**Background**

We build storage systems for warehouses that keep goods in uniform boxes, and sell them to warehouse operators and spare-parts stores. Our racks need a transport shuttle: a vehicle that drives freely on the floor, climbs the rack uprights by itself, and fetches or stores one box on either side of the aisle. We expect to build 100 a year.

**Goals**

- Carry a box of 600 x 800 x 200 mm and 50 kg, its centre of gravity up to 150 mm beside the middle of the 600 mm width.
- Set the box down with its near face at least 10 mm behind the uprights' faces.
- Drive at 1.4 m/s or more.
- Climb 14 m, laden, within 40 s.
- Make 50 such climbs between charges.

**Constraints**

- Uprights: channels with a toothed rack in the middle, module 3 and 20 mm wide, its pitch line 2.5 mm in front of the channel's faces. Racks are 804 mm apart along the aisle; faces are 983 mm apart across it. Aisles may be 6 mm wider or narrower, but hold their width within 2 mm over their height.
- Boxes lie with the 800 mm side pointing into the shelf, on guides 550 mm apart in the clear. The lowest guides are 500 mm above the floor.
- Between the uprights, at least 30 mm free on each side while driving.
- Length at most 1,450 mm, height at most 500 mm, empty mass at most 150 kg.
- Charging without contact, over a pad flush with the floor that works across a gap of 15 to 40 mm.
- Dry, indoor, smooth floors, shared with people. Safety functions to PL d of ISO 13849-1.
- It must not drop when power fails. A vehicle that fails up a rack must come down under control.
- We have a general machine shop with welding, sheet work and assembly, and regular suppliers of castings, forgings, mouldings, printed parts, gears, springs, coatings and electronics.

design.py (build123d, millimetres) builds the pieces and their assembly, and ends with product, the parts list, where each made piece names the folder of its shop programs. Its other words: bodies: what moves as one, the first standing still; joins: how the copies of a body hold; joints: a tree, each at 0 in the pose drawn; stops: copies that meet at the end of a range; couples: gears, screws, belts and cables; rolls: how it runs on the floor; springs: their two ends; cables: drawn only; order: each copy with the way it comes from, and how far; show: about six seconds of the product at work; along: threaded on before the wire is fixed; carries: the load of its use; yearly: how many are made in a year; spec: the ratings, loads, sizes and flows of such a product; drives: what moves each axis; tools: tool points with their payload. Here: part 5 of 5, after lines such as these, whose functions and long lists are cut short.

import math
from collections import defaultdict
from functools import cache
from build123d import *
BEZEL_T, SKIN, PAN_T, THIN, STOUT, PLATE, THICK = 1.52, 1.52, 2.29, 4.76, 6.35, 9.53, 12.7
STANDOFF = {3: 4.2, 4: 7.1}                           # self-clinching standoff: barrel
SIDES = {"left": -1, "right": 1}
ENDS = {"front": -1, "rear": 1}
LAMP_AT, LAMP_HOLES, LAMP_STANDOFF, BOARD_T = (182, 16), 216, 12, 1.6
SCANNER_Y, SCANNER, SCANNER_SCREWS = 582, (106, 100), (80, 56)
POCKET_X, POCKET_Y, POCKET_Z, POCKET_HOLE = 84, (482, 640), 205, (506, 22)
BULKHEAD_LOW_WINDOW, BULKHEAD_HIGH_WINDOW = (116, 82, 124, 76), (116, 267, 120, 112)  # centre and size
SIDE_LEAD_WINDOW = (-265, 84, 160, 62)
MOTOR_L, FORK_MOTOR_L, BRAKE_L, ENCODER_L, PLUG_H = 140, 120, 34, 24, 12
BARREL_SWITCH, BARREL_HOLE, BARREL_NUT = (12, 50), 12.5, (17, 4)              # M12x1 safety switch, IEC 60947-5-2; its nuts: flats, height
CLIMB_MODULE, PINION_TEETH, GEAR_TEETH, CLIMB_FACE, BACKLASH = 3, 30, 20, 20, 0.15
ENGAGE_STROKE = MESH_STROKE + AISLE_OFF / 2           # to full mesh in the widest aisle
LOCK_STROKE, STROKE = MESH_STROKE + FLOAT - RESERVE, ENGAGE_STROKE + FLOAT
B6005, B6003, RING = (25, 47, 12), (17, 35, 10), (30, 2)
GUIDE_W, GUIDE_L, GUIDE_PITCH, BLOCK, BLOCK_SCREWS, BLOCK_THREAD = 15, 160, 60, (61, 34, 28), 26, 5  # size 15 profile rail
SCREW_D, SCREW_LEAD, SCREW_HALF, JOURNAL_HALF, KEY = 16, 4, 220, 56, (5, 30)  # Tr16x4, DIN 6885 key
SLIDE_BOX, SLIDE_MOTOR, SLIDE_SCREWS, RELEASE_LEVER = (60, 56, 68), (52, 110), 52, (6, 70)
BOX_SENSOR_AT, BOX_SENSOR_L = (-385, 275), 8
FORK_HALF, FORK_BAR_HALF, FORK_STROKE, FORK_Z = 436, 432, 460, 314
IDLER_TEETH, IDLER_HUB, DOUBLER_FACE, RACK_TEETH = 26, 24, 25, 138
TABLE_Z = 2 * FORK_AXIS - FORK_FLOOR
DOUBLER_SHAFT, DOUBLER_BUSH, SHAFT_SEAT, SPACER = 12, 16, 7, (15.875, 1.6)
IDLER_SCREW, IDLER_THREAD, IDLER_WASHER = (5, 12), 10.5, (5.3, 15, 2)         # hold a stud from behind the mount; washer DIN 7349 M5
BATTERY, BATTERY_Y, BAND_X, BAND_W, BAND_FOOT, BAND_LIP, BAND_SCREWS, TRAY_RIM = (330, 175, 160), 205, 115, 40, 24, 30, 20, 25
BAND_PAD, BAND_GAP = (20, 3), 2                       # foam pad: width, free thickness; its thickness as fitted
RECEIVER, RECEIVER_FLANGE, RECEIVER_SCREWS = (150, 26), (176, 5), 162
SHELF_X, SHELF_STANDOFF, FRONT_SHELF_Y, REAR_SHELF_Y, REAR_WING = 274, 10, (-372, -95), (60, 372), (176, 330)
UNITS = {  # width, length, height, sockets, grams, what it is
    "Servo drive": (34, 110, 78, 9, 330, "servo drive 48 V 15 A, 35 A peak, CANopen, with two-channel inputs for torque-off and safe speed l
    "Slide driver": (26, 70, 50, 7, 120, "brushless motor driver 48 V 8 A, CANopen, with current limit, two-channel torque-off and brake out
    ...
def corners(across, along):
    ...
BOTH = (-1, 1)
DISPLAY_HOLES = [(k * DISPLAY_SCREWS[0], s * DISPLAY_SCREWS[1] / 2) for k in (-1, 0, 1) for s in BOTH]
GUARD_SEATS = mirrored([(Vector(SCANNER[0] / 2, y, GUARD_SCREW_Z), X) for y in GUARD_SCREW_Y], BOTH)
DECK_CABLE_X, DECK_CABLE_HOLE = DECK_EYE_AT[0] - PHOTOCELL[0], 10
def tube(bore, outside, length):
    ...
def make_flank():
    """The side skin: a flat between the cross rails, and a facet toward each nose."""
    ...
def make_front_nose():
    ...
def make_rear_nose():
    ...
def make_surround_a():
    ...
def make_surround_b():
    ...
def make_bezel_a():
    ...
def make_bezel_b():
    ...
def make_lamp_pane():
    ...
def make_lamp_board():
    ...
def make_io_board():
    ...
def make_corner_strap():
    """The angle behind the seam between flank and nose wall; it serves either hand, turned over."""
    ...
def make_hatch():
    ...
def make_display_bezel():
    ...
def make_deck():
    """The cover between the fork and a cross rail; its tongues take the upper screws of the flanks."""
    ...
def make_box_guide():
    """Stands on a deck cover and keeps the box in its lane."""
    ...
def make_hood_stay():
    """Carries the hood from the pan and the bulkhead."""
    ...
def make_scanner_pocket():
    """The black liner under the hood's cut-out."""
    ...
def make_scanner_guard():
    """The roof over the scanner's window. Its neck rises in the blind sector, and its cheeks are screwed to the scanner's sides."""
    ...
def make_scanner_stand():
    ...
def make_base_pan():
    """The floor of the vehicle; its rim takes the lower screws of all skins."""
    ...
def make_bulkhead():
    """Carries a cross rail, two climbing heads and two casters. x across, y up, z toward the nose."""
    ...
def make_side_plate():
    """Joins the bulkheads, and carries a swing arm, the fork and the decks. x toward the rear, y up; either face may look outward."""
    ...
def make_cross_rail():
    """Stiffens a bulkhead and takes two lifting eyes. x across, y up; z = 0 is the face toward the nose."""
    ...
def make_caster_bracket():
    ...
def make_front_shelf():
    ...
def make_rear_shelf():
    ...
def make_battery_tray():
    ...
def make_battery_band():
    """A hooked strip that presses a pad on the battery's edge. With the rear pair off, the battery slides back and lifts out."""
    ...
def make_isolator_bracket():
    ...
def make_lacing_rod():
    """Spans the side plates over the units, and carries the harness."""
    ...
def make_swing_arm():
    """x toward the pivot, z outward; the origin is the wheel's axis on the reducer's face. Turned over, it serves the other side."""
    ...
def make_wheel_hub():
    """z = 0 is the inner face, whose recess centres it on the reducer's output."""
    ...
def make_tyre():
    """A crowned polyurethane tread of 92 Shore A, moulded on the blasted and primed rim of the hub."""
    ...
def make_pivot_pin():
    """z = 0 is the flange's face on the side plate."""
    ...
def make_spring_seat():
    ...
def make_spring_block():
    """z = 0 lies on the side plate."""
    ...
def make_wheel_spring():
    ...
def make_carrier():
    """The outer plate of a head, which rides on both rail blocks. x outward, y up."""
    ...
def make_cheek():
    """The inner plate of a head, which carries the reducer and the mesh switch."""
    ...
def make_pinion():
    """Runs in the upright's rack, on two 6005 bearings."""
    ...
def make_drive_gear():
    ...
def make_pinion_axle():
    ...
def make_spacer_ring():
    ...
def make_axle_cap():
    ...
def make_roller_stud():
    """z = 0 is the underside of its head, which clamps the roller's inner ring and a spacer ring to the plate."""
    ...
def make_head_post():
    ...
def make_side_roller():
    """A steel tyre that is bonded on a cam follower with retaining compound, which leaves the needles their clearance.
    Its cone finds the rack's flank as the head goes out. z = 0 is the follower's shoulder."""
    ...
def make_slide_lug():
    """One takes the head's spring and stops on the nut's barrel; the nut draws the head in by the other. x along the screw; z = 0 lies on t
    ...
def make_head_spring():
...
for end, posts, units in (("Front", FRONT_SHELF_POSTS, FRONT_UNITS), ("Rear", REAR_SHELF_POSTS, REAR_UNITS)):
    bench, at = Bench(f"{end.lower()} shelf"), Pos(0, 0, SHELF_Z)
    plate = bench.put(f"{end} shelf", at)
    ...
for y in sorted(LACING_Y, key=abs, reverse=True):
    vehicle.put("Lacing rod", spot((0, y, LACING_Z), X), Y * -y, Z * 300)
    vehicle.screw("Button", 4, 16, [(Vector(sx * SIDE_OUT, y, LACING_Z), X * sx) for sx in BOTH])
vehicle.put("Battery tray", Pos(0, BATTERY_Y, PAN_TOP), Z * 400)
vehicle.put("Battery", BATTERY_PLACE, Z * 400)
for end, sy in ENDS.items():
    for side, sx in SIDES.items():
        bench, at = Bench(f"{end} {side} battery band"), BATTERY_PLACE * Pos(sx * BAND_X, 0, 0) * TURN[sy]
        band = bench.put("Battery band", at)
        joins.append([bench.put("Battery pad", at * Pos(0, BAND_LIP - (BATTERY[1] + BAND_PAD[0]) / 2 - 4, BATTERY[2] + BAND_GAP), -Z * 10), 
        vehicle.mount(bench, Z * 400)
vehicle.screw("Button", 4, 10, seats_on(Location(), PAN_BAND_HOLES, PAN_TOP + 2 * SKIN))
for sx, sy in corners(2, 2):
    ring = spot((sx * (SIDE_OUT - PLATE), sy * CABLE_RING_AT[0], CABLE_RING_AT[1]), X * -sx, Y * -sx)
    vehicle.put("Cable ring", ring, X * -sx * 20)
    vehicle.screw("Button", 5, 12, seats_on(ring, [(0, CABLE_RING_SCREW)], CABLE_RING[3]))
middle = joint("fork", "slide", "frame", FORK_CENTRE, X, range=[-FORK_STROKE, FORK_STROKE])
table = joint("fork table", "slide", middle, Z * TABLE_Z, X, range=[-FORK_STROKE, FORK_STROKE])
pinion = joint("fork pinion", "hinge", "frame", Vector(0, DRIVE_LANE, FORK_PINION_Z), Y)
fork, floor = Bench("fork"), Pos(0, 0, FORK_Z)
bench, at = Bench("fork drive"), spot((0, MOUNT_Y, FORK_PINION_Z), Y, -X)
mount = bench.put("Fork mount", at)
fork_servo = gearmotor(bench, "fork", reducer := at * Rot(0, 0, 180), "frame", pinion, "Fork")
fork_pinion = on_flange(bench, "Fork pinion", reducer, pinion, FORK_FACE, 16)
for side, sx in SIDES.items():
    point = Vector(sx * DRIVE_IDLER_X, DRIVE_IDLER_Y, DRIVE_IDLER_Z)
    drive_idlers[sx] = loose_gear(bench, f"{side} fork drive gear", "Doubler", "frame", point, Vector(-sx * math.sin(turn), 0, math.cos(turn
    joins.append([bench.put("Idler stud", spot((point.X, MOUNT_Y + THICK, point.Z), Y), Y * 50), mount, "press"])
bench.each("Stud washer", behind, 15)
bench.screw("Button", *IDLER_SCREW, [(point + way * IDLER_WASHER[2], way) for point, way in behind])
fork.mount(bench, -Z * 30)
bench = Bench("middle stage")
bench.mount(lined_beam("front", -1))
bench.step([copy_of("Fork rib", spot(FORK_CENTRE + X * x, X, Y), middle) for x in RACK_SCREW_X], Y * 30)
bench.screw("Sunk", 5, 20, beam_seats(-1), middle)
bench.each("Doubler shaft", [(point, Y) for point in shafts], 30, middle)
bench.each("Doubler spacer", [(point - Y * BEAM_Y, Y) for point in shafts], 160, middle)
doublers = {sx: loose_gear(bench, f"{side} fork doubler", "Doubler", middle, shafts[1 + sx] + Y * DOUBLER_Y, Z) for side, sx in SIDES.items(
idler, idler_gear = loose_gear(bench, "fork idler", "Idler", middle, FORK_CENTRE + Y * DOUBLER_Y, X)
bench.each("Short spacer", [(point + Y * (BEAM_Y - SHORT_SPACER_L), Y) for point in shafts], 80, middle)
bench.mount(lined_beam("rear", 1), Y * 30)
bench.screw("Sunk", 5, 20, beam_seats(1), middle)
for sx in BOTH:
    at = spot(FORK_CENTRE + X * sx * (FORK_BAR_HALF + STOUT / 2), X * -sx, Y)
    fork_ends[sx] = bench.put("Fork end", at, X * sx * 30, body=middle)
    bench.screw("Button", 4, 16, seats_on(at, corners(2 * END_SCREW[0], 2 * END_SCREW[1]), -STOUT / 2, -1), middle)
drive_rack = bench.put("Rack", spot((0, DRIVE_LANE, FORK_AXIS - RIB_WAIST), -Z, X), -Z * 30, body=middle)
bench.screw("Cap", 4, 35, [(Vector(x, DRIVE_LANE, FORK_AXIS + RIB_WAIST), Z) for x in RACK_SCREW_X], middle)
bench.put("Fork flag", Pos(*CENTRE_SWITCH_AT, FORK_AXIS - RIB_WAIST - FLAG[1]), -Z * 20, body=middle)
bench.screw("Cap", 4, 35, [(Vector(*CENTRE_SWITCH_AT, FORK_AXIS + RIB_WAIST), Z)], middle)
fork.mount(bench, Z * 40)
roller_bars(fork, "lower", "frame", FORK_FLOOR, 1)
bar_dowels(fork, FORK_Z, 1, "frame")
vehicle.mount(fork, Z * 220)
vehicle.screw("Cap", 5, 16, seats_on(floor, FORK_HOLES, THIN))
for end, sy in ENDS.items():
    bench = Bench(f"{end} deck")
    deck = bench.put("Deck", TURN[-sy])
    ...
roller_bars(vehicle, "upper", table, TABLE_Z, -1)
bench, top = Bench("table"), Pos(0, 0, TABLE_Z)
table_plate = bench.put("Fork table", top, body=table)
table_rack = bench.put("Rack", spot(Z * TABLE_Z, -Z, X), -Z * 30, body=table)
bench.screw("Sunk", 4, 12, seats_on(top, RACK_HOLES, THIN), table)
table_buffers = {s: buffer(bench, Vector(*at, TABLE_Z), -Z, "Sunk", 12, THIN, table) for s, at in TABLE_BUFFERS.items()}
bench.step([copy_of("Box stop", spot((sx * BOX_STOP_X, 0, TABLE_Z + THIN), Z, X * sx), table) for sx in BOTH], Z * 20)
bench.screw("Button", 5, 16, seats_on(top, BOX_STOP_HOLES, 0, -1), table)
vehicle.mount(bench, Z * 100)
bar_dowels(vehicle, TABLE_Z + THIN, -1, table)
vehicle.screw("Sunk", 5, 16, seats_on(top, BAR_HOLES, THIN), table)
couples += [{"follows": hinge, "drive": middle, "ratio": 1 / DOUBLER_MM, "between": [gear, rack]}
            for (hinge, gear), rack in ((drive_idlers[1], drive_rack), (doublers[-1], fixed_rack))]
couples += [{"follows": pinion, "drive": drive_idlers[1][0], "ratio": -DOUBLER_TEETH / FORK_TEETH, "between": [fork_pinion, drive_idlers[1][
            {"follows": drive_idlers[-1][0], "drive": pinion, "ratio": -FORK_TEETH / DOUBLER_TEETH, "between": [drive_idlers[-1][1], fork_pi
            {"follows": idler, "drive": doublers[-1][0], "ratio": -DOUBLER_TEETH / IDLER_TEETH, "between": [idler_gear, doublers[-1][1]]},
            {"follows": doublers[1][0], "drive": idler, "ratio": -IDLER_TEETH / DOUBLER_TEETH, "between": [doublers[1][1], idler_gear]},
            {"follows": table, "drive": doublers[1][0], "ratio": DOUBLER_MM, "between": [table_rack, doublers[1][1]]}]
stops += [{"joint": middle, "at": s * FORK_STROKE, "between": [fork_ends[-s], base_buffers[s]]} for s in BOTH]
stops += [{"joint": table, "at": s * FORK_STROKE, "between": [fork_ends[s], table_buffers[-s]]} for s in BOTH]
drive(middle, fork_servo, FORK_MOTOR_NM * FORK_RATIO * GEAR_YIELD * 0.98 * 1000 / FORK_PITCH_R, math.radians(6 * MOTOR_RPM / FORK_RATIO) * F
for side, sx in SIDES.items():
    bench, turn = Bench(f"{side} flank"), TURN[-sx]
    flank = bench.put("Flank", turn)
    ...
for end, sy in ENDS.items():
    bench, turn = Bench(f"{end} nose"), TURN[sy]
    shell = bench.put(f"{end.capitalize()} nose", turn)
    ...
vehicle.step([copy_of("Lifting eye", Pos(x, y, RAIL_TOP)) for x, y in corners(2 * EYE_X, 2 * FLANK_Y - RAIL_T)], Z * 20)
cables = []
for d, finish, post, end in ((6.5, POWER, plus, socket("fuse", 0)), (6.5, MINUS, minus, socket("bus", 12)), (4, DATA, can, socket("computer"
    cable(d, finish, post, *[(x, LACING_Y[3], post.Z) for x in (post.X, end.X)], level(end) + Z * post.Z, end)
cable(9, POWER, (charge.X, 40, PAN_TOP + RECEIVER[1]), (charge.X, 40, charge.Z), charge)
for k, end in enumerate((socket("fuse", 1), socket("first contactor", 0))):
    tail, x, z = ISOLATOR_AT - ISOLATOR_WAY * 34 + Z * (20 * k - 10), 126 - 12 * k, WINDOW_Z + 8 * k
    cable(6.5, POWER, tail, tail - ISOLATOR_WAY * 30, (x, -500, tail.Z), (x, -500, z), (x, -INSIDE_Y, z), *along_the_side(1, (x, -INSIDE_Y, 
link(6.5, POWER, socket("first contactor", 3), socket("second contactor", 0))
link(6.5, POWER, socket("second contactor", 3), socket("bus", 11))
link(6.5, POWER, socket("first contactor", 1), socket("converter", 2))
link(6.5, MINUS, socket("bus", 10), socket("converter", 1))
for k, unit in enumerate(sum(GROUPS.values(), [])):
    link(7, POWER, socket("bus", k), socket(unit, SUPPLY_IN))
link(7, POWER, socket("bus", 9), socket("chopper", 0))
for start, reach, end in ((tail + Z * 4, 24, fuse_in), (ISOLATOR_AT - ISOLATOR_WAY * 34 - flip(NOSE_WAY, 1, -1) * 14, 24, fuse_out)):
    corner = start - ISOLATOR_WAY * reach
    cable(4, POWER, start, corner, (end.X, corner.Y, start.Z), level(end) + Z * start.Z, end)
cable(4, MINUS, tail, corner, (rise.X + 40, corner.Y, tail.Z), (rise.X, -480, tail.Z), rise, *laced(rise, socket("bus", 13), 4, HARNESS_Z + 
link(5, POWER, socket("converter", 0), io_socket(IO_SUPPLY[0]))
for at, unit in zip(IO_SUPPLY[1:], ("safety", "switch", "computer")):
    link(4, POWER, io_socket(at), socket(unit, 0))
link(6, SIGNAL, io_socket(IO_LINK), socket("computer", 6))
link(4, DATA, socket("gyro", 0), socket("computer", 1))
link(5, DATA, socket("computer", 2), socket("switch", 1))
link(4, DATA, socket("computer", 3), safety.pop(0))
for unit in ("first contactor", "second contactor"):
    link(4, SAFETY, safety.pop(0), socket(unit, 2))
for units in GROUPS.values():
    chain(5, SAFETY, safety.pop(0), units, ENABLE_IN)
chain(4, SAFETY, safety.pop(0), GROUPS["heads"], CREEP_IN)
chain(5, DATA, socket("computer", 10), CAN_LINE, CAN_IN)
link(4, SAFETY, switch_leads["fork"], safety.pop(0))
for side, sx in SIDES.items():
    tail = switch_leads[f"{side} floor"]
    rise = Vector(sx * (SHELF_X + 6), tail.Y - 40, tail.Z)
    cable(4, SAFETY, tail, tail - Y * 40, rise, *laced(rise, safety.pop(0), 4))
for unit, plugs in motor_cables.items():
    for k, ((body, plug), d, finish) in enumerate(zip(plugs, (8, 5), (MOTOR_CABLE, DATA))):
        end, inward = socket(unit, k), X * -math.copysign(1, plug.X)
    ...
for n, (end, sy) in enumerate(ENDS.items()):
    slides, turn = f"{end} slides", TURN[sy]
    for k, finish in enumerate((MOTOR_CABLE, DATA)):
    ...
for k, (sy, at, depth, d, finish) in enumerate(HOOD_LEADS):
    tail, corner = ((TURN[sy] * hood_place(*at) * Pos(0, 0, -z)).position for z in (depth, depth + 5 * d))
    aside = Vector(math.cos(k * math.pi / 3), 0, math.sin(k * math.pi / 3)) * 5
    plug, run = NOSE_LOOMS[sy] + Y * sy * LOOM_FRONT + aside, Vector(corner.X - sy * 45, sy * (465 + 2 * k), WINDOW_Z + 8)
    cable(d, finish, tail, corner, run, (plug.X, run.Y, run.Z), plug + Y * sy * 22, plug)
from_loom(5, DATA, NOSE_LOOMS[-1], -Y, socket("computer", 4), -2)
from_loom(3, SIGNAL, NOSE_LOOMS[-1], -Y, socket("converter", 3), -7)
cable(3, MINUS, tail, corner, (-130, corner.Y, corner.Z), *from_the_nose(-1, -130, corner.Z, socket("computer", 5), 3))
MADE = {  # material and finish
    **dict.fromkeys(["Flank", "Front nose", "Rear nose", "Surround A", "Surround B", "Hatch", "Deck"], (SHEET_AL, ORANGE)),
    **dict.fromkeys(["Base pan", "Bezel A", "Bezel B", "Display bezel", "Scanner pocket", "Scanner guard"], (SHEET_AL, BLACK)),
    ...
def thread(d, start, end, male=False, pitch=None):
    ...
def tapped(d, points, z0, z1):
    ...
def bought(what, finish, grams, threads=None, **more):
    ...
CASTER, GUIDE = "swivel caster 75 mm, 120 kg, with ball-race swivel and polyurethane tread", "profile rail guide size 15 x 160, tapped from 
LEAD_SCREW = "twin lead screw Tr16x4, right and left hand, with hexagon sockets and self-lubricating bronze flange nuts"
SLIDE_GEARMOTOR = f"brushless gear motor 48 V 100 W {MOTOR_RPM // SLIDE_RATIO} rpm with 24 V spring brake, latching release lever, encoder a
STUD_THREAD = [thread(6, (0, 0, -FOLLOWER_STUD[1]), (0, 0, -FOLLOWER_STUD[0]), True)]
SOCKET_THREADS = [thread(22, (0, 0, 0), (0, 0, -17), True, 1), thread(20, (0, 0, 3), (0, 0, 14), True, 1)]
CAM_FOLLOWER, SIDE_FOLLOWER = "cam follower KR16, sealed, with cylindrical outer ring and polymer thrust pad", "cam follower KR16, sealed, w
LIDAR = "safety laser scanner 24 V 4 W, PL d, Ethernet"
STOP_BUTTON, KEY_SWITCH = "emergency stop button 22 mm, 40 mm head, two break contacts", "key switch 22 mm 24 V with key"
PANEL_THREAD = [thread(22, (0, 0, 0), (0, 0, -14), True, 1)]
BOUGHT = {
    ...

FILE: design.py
    "Buffer": bought("polyurethane buffer 14 x 12 with a steel core, M5 inside", "black plastic", 5, tapped(5, [(0, 0)], 0, 9)),
    "Caster plate": bought(CASTER, "zinc steel", 230), "Caster fork": bought(CASTER, "zinc steel", 190), "Caster wheel": bought(CASTER, "#8a4a22 plastic", 130),
    "Guide rail": bought(GUIDE, "steel", 230, tapped(5, [(k * GUIDE_PITCH, 0) for k in (-1, 0, 1)], 0, 8)),
    "Guide block": bought(GUIDE, "steel", 180, tapped(4, corners(BLOCK_SCREWS, BLOCK_SCREWS), BLOCK[2], BLOCK[2] - BLOCK_THREAD)),
    "Slide screw": bought(LEAD_SCREW, "steel", 560), "Slide nut right-hand": bought(LEAD_SCREW, "bronze", 280), "Slide nut left-hand": bought(LEAD_SCREW, "bronze", 280),
    "Slide motor": bought(SLIDE_GEARMOTOR, "black paint", 1250, [t for s in BOTH for t in tapped(5, [(0, k * SLIDE_SCREWS / 2) for k in BOTH], s * SLIDE_BOX[0] / 2, s * (SLIDE_BOX[0] / 2 - 10))]),
    "Slide motor sleeve": bought(SLIDE_GEARMOTOR, "steel", 190),
    "Key": bought("parallel key DIN 6885 A 5 x 5 x 30", "steel", 6), "Circlip": bought("circlip DIN 471 17 x 1", "blackened steel", 1, flexible=True),
    "Cam follower stud": bought(CAM_FOLLOWER, "steel", 10, STUD_THREAD), "Cam follower roller": bought(CAM_FOLLOWER, "steel", 9),
    "Side follower stud": bought(SIDE_FOLLOWER, "steel", 10, STUD_THREAD), "Side follower roller": bought(SIDE_FOLLOWER, "steel", 9),
    "Safety switch": bought("inductive safety switch 24 V, flush, 4 mm on all metals, two channels, PL d, with fixing slots", "black plastic", 45),
    "Loom socket": bought("keyed panel socket 22 mm, 24 V, 26 contacts", "nickel", 40, SOCKET_THREADS),
    "Loom plug": bought("keyed cable plug 24 V, 26 contacts, with coupling nut and cord grip", "nickel", 45, [thread(20, (0, 0, 5), (0, 0, 14), pitch=1)]),
    "Rescue socket": bought("keyed panel socket 22 mm, finger-safe, two poles, 48 V 30 A", "nickel", 45, SOCKET_THREADS[:1]),
    **{piece: bought(f"inductive safety switch M12x1 24 V, flush, 4 mm on {target}, two channels, PL d", "nickel", 30, [thread(BARREL_SWITCH[0], (0, 0, 0), (0, 0, -BARREL_SWITCH[1]), True, 1)])
       for piece, target in (("Slide switch", "all metals"), ("Fork switch", "steel"))},
    "Switch nut": bought("sensor nut M12x1", "nickel", 4, [thread(BARREL_SWITCH[0], (0, 0, 0), (0, 0, BARREL_NUT[1]), pitch=1)]),
    "Box sensor": bought("diffuse photoelectric sensor M8x1 24 V, range 60 mm", "nickel", 9, [thread(8, (0, 0, 0), (0, 0, BOX_SENSOR_L), True, 1)]),
    "Battery pad": bought(f"self-adhesive EPDM foam pad {BAND_W} x {BAND_PAD[0]} x {BAND_PAD[1]}", "black rubber", 1, material="foam"),
    "Cable ring": bought("screw-on cable ring 32 x 30", "black plastic", 8),
    **{f"{where} window trim": bought(f"rubber edge trim for a {w} x {h} window", "black rubber", round((w + h) / 16), material="rubber")
       for where, (*_, w, h) in (("High", BULKHEAD_HIGH_WINDOW), ("Low", BULKHEAD_LOW_WINDOW), ("Side", SIDE_LEAD_WINDOW))},
    "Photocell": bought("photoelectric sensor 24 V with background suppression", "#2a2d33 plastic", 20),
    "Deck grommet": bought(f"rubber grommet for a {DECK_CABLE_HOLE} mm hole", "black rubber", 1, material="rubber"),
    "Scanner grommet": bought(f"rubber grommet for a {POCKET_HOLE[1]} mm hole", "black rubber", 2, material="rubber"),
    "Lifting eye": bought("eye bolt DIN 580 M8", "zinc steel", 60, [thread(8, (0, 0, 0), (0, 0, -EYE[3]), True)]),
    "Scanner": bought(LIDAR, "#141414 plastic", 670, tapped(5, corners(*SCANNER_SCREWS), 0, 9) + [thread(5, point, point - way * 9) for point, way in GUARD_SEATS]),
    "Scanner display": bought(LIDAR, "#10f0a0 plastic", 1),
    "Display": bought("colour touch display 3.5 inch 24 V 3 W", "#7c8099 plastic", 180, tapped(3, DISPLAY_HOLES, -SKIN, -SKIN - 6)),
    "Stop switch": bought(STOP_BUTTON, "black plastic", 40, PANEL_THREAD), "Stop head": bought(STOP_BUTTON, "#e0301e plastic", 15),
    "Start button": bought("flush push button 22 mm 24 V", "stainless steel", 35, PANEL_THREAD), "Release button": bought("push button 22 mm 24 V", "black plastic", 35, PANEL_THREAD),
    "Key switch": bought(KEY_SWITCH, "chrome", 45, PANEL_THREAD), "Key barrel": bought(KEY_SWITCH, "black plastic", 10), "Switch key": bought(KEY_SWITCH, "nickel", 6),
    "Panel nut": bought("panel nut M22x1", "black plastic", 3, [thread(22, (0, 0, 0), (0, 0, PANEL_NUT[1]), pitch=1)]),
    "Antenna": bought("whip antenna 2.4 and 5 GHz, panel mount", "#221512 plastic", 25, [thread(6, (0, 0, 0), (0, 0, -12), True)]),
    "Isolator": bought("battery changeover switch 48 V 100 A, positions 1 - off - 2, break before make", "#c0281e plastic", 160, [thread(22, (0, 0, 0), (0, 0, 12), True, 1)]),
    "Battery": bought("lithium iron phosphate battery 48 V 25 Ah with management board, cell protection and thermistors", "#23487a plastic", 10500),
    "Charging receiver": bought("inductive charging receiver 48 V 1 kW, potted", "black plastic", 1500, tapped(4, corners(RECEIVER_SCREWS, RECEIVER_SCREWS), 0, RECEIVER_FLANGE[1] + 2)),
    **{kind: bought(what, {"Safety controller": "#e8c410 plastic", "Computer": "#3a3d42 paint"}.get(kind, "#8b9096 paint"), grams) for kind, (*_, grams, what) in UNITS.items()},
}


def copies(piece, shape):
    return [place * shape for place in places[piece]]


if __name__ == "__main__":
    assembly = Compound(children=[
        *copies("Flank", make_flank()),  # Flank
        *copies("Front nose", make_front_nose()),  # Front nose
        *copies("Rear nose", make_rear_nose()),  # Rear nose
        *copies("Surround A", make_surround_a()),  # Surround A
        *copies("Surround B", make_surround_b()),  # Surround B
        *copies("Hatch", make_hatch()),  # Hatch
        *copies("Deck", make_deck()),  # Deck
        *copies("Base pan", make_base_pan()),  # Base pan
        *copies("Bezel A", make_bezel_a()),  # Bezel A
        *copies("Bezel B", make_bezel_b()),  # Bezel B
        *copies("Display bezel", make_display_bezel()),  # Display bezel
        *copies("Scanner pocket", make_scanner_pocket()),  # Scanner pocket
        *copies("Scanner guard", make_scanner_guard()),  # Scanner guard
        *copies("Corner strap", make_corner_strap()),  # Corner strap
        *copies("Hood stay", make_hood_stay()),  # Hood stay
        *copies("Scanner stand", make_scanner_stand()),  # Scanner stand
        *copies("Front shelf", make_front_shelf()),  # Front shelf
        *copies("Rear shelf", make_rear_shelf()),  # Rear shelf
        *copies("Battery tray", make_battery_tray()),  # Battery tray
        *copies("Battery band", make_battery_band()),  # Battery band
        *copies("Isolator bracket", make_isolator_bracket()),  # Isolator bracket
        *copies("Bulkhead", make_bulkhead()),  # Bulkhead
        *copies("Side plate", make_side_plate()),  # Side plate
        *copies("Cross rail", make_cross_rail()),  # Cross rail
        *copies("Swing arm", make_swing_arm()),  # Swing arm
        *copies("Wheel hub", make_wheel_hub()),  # Wheel hub
        *copies("Spring seat", make_spring_seat()),  # Spring seat
        *copies("Spring block", make_spring_block()),  # Spring block
        *copies("Carrier", make_carrier()),  # Carrier
        *copies("Cheek", make_cheek()),  # Cheek
        *copies("Head post", make_head_post()),  # Head post
        *copies("Pedestal", make_pedestal()),  # Pedestal
        *copies("Slide lug", make_slide_lug()),  # Slide lug
        *copies("Lacing rod", make_lacing_rod()),  # Lacing rod
        *copies("Fork base", make_fork_base()),  # Fork base
        *copies("Fork table", make_fork_table()),  # Fork table
        *copies("Box stop", make_box_stop()),  # Box stop
        *copies("Roller bar", make_roller_bar()),  # Roller bar
        *copies("Fork rib", make_fork_rib()),  # Fork rib
        *copies("Fork mount", make_fork_mount()),  # Fork mount
        *copies("Doubler spacer", make_doubler_spacer()),  # Doubler spacer
        *copies("Short spacer", make_short_spacer()),  # Short spacer
        *copies("Pivot pin", make_pivot_pin()),  # Pivot pin
        *copies("Pinion axle", make_pinion_axle()),  # Pinion axle
        *copies("Spacer ring", make_spacer_ring()),  # Spacer ring
        *copies("Axle cap", make_axle_cap()),  # Axle cap
        *copies("Roller stud", make_roller_stud()),  # Roller stud
        *copies("Pinion", make_pinion()),  # Pinion
        *copies("Drive gear", make_drive_gear()),  # Drive gear
        *copies("Fork pinion", make_fork_pinion()),  # Fork pinion
        *copies("Doubler", make_doubler()),  # Doubler
        *copies("Idler", make_idler()),  # Idler
        *copies("Idler stud", make_idler_stud()),  # Idler stud
        *copies("Side roller", make_side_roller()),  # Side roller
        *copies("Fork end", make_fork_end()),  # Fork end
        *copies("Tyre", make_tyre()),  # Tyre
        *copies("Rack", make_rack()),  # Rack
        *copies("Fork flag", make_fork_flag()),  # Fork flag
        *copies("Fork beam", make_fork_beam()),  # Fork beam
        *copies("Caster bracket", make_caster_bracket()),  # Caster bracket
        *copies("Box guide", make_box_guide()),  # Box guide
        *copies("Track strip", make_track_strip()),  # Track strip
        *copies("Wheel spring", make_wheel_spring()),  # Wheel spring
        *copies("Head spring", make_head_spring()),  # Head spring
        *copies("Lamp pane", make_lamp_pane()),  # Lamp pane
        *copies("Lamp board", make_lamp_board()),  # Lamp board
        *copies("IO board", make_io_board()),  # IO board
        *copies("Clinch nut M3", make_clinch_nut(3)),  # Clinch nut M3
        *copies("Clinch nut M4", make_clinch_nut(4)),  # Clinch nut M4
        *copies("Standoff M3x12", tube(3, STANDOFF[3], LAMP_STANDOFF)),  # Standoff M3x12
        *copies("Standoff M4x10", tube(4, STANDOFF[4], SHELF_STANDOFF)),  # Standoff M4x10
        *copies("Lock nut M8", make_nut(8, 13, 6.8, 2.4)),  # Lock nut M8
        *copies("Thin nut M8x1", make_nut(8, 13, 4)),  # Thin nut M8x1
        *copies("Thin nut M6", make_nut(6, 10, 3)),  # Thin nut M6
        *copies("Bearing 6003 inner ring", make_ring(B6003, outer=False)),  # Bearing 6003 inner ring
        *copies("Bearing 6003 outer ring", make_ring(B6003, outer=True)),  # Bearing 6003 outer ring
        *copies("Bearing 6005 inner ring", make_ring(B6005, outer=False)),  # Bearing 6005 inner ring
        *copies("Bearing 6005 outer ring", make_ring(B6005, outer=True)),  # Bearing 6005 outer ring
        *copies("Drive servo", make_servo(MOTOR_L)),  # Drive servo
        *copies("Drive servo rotor", make_rotor(MOTOR_L)),  # Drive servo rotor
        *copies("Drive reducer", make_reducer()),  # Drive reducer
        *copies("Drive reducer output", make_reducer_output()),  # Drive reducer output
        *copies("Drive reducer input", make_reducer_input()),  # Drive reducer input
        *copies("Head reducer", make_reducer()),  # Head reducer
        *copies("Head reducer output", make_reducer_output()),  # Head reducer output
        *copies("Head reducer input", make_reducer_input()),  # Head reducer input
        *copies("Fork servo", make_servo(FORK_MOTOR_L)),  # Fork servo
        *copies("Fork servo rotor", make_rotor(FORK_MOTOR_L)),  # Fork servo rotor
        *copies("Fork reducer", make_reducer()),  # Fork reducer
        *copies("Fork reducer output", make_reducer_output()),  # Fork reducer output
        *copies("Fork reducer input", make_reducer_input()),  # Fork reducer input
        *copies("Dowel", make_dowel()),  # Dowel
        *copies("Pivot bush", make_pivot_bush()),  # Pivot bush
        *copies("Doubler bush", tube(DOUBLER_SHAFT + 0.04, DOUBLER_BUSH + 0.04, DOUBLER_FACE)),  # Doubler bush
        *copies("Doubler shaft", make_doubler_shaft()),  # Doubler shaft
        *copies("Stud washer", tube(*IDLER_WASHER)),  # Stud washer
        *copies("Buffer", make_buffer()),  # Buffer
        *copies("Caster plate", make_caster_plate()),  # Caster plate
        *copies("Caster fork", make_caster_fork()),  # Caster fork
        *copies("Caster wheel", make_caster_wheel()),  # Caster wheel
        *copies("Guide rail", make_guide_rail()),  # Guide rail
        *copies("Guide block", make_guide_block()),  # Guide block
        *copies("Slide screw", make_slide_screw()),  # Slide screw
        *copies("Slide nut right-hand", make_slide_nut()),  # Slide nut right-hand
        *copies("Slide nut left-hand", make_slide_nut()),  # Slide nut left-hand
        *copies("Slide motor", make_slide_motor()),  # Slide motor
        *copies("Slide motor sleeve", make_slide_sleeve()),  # Slide motor sleeve
        *copies("Key", make_key()),  # Key
        *copies("Circlip", make_circlip()),  # Circlip
        *copies("Cam follower stud", make_follower_stud(pad=True)),  # Cam follower stud
        *copies("Cam follower roller", make_follower_roller()),  # Cam follower roller
        *copies("Side follower stud", make_follower_stud(pad=False)),  # Side follower stud
        *copies("Side follower roller", make_follower_roller()),  # Side follower roller
        *copies("Slide switch", make_barrel_switch()),  # Slide switch
        *copies("Fork switch", make_barrel_switch()),  # Fork switch
        *copies("Switch nut", make_nut(BARREL_SWITCH[0], *BARREL_NUT)),  # Switch nut
        *copies("Safety switch", make_safety_switch()),  # Safety switch
        *copies("Box sensor", make_box_sensor()),  # Box sensor
        *copies("Battery pad", make_battery_pad()),  # Battery pad
        *copies("Cable ring", make_cable_ring()),  # Cable ring
        *copies("High window trim", make_edge_trim(BULKHEAD_HIGH_WINDOW)),  # High window trim
        *copies("Low window trim", make_edge_trim(BULKHEAD_LOW_WINDOW)),  # Low window trim
        *copies("Side window trim", make_edge_trim(SIDE_LEAD_WINDOW)),  # Side window trim
        *copies("Photocell", make_photocell()),  # Photocell
        *copies("Deck grommet", make_grommet(DECK_CABLE_HOLE)),  # Deck grommet
        *copies("Scanner grommet", make_grommet(POCKET_HOLE[1])),  # Scanner grommet
        *copies("Lifting eye", make_lifting_eye()),  # Lifting eye
        *copies("Scanner", make_scanner()),  # Scanner
        *copies("Scanner display", make_scanner_display()),  # Scanner display
        *copies("Display", make_display()),  # Display
        *copies("Stop switch", make_stop_switch()),  # Stop switch
        *copies("Stop head", make_stop_head()),  # Stop head
        *copies("Start button", make_start_button()),  # Start button
        *copies("Release button", make_release_button()),  # Release button
        *copies("Key switch", make_key_switch()),  # Key switch
        *copies("Key barrel", make_key_barrel()),  # Key barrel
        *copies("Switch key", make_switch_key()),  # Switch key
        *copies("Panel nut", make_nut(22, 26, PANEL_NUT[1])),  # Panel nut
        *copies("Antenna", make_antenna()),  # Antenna
        *copies("Isolator", make_isolator()),  # Isolator
        *copies("Rescue socket", make_panel_socket()),  # Rescue socket
        *copies("Loom socket", make_panel_socket()),  # Loom socket
        *copies("Loom plug", make_loom_plug()),  # Loom plug
        *copies("Battery", make_battery()),  # Battery
        *copies("Charging receiver", make_receiver()),  # Charging receiver
        *copies("Servo drive", make_unit("Servo drive")),  # Servo drive
        *copies("Slide driver", make_unit("Slide driver")),  # Slide driver
        *copies("Computer", make_unit("Computer")),  # Computer
        *copies("Safety controller", make_unit("Safety controller")),  # Safety controller
        *copies("Network switch", make_unit("Network switch")),  # Network switch
        *copies("Gyro", make_unit("Gyro")),  # Gyro
        *copies("Converter", make_unit("Converter")),  # Converter
        *copies("Bus block", make_unit("Bus block")),  # Bus block
        *copies("Contactor", make_unit("Contactor")),  # Contactor
        *copies("Main fuse", make_unit("Main fuse")),  # Main fuse
        *copies("Rescue fuse", make_unit("Rescue fuse")),  # Rescue fuse
        *copies("Brake chopper", make_unit("Brake chopper")),  # Brake chopper
        *copies("Button screw M3x8", make_screw("Button", 3, 8)),  # Button screw M3x8
        *copies("Button screw M3x16", make_screw("Button", 3, 16)),  # Button screw M3x16
        *copies("Button screw M3x20", make_screw("Button", 3, 20)),  # Button screw M3x20
        *copies("Button screw M4x8", make_screw("Button", 4, 8)),  # Button screw M4x8
        *copies("Button screw M4x10", make_screw("Button", 4, 10)),  # Button screw M4x10
        *copies("Button screw M4x12", make_screw("Button", 4, 12)),  # Button screw M4x12
        *copies("Button screw M4x16", make_screw("Button", 4, 16)),  # Button screw M4x16
        *copies("Button screw M5x8", make_screw("Button", 5, 8)),  # Button screw M5x8
        *copies("Button screw M5x12", make_screw("Button", 5, 12)),  # Button screw M5x12
        *copies("Button screw M5x16", make_screw("Button", 5, 16)),  # Button screw M5x16
        *copies("Block screw", make_block_screw()),  # Block screw
        *copies("Cap screw M3x25", make_screw("Cap", 3, 25)),  # Cap screw M3x25
        *copies("Cap screw M4x14", make_screw("Cap", 4, 14)),  # Cap screw M4x14
        *copies("Cap screw M4x35", make_screw("Cap", 4, 35)),  # Cap screw M4x35
        *copies("Cap screw M5x12", make_screw("Cap", 5, 12)),  # Cap screw M5x12
        *copies("Cap screw M5x14", make_screw("Cap", 5, 14)),  # Cap screw M5x14
        *copies("Cap screw M5x16", make_screw("Cap", 5, 16)),  # Cap screw M5x16
        *copies("Cap screw M5x18", make_screw("Cap", 5, 18)),  # Cap screw M5x18
        *copies("Cap screw M5x20", make_screw("Cap", 5, 20)),  # Cap screw M5x20
        *copies("Cap screw M5x25", make_screw("Cap", 5, 25)),  # Cap screw M5x25
        *copies("Cap screw M6x16", make_screw("Cap", 6, 16)),  # Cap screw M6x16
        *copies("Cap screw M6x20", make_screw("Cap", 6, 20)),  # Cap screw M6x20
        *copies("Cap screw M6x25", make_screw("Cap", 6, 25)),  # Cap screw M6x25
        *copies("Cap screw M6x50", make_screw("Cap", 6, 50)),  # Cap screw M6x50
        *copies("Cap screw M6x55", make_screw("Cap", 6, 55)),  # Cap screw M6x55
        *copies("Cap screw M8x25", make_screw("Cap", 8, 25)),  # Cap screw M8x25
        *copies("Painted screw M4x8", make_screw("Painted", 4, 8)),  # Painted screw M4x8
        *copies("Sunk screw M4x12", make_screw("Sunk", 4, 12)),  # Sunk screw M4x12
        *copies("Sunk screw M5x12", make_screw("Sunk", 5, 12)),  # Sunk screw M5x12
        *copies("Sunk screw M5x16", make_screw("Sunk", 5, 16)),  # Sunk screw M5x16
        *copies("Sunk screw M5x20", make_screw("Sunk", 5, 20)),  # Sunk screw M5x20
        *copies("Sunk screw M8x20", make_screw("Sunk", 8, 20)),  # Sunk screw M8x20
        *copies("Sunk screw M8x30", make_screw("Sunk", 8, 30)),  # Sunk screw M8x30
    ])

PAYLOAD, PAYLOAD_OFF = 50, 150                        # kg; how far its centre of gravity may lie beside the middle of the box
HEADS = [f"{end} {side}" for end in ENDS for side in SIDES]
climb = lambda turn: {f"{head} pinion": turn * SIDES[head.split()[1]] for head in HEADS}
slide = lambda stroke: {f"{end} slide screw": 360 * stroke / SCREW_LEAD for end in ENDS}

product = {
    "name": "Warehouse transport shuttle robot",
    "yearly": 100,
    "pieces": {**{piece: {"folder": piece.lower().replace(" ", "_"), "material": material, "finish": finish} for piece, (material, finish) in MADE.items()}, **BOUGHT},
    "bodies": dict(bodies),
    "joins": joins,  # screws in tapped holes and clinch nuts, and the followers' studs, also get medium thread locker
    "joints": joints,
    "stops": stops,
    "couples": couples,
    "springs": springs,
    "drives": drives,
    "rolls": {"along": [0, -1, 0], "wheels": wheels},  # it also steers, and turns on the spot, by the difference of its wheel speeds
    "tools": [{"on": table_plate, "at": [0, 0, TABLE_Z + THIN], "payload_kg": PAYLOAD}],
    "carries": [{"on": [table_plate], "newtons": round(9.81 * PAYLOAD)}],
    "cables": cables,
    "order": vehicle.steps,
    "show": [
        {"move": {"roll": 500}, "seconds": 1.2},
        {"move": slide(ENGAGE_STROKE), "seconds": 0.9},
        {"move": climb(-360 / PINION_TEETH), "seconds": 0.3},
        {"move": slide(LOCK_STROKE), "seconds": 0.3},
        {"move": climb(360), "seconds": 1.2},
        {"move": {middle: FORK_STROKE}, "seconds": 1.3},
        {"move": climb(400), "seconds": 0.4},
        {"move": {middle: 0}, "seconds": 1.3},
        {"move": climb(0), "seconds": 1},
        {"move": slide(0), "seconds": 0.8},
    ],
    "spec": {"grams": 143000, "size": [896, 1310, 453], "volts": 48,
             "loads": [{"on": "Pinion-1", "newtons": 815, "way": [0, 0, 1]}, {"on": "Caster plate-1", "newtons": 900, "way": [0, 0, 1]},
                       {"on": table_plate, "newtons": round(9.81 * PAYLOAD), "way": [0, 0, -1], "at": [0, PAYLOAD_OFF, TABLE_Z + THIN]}]},
}
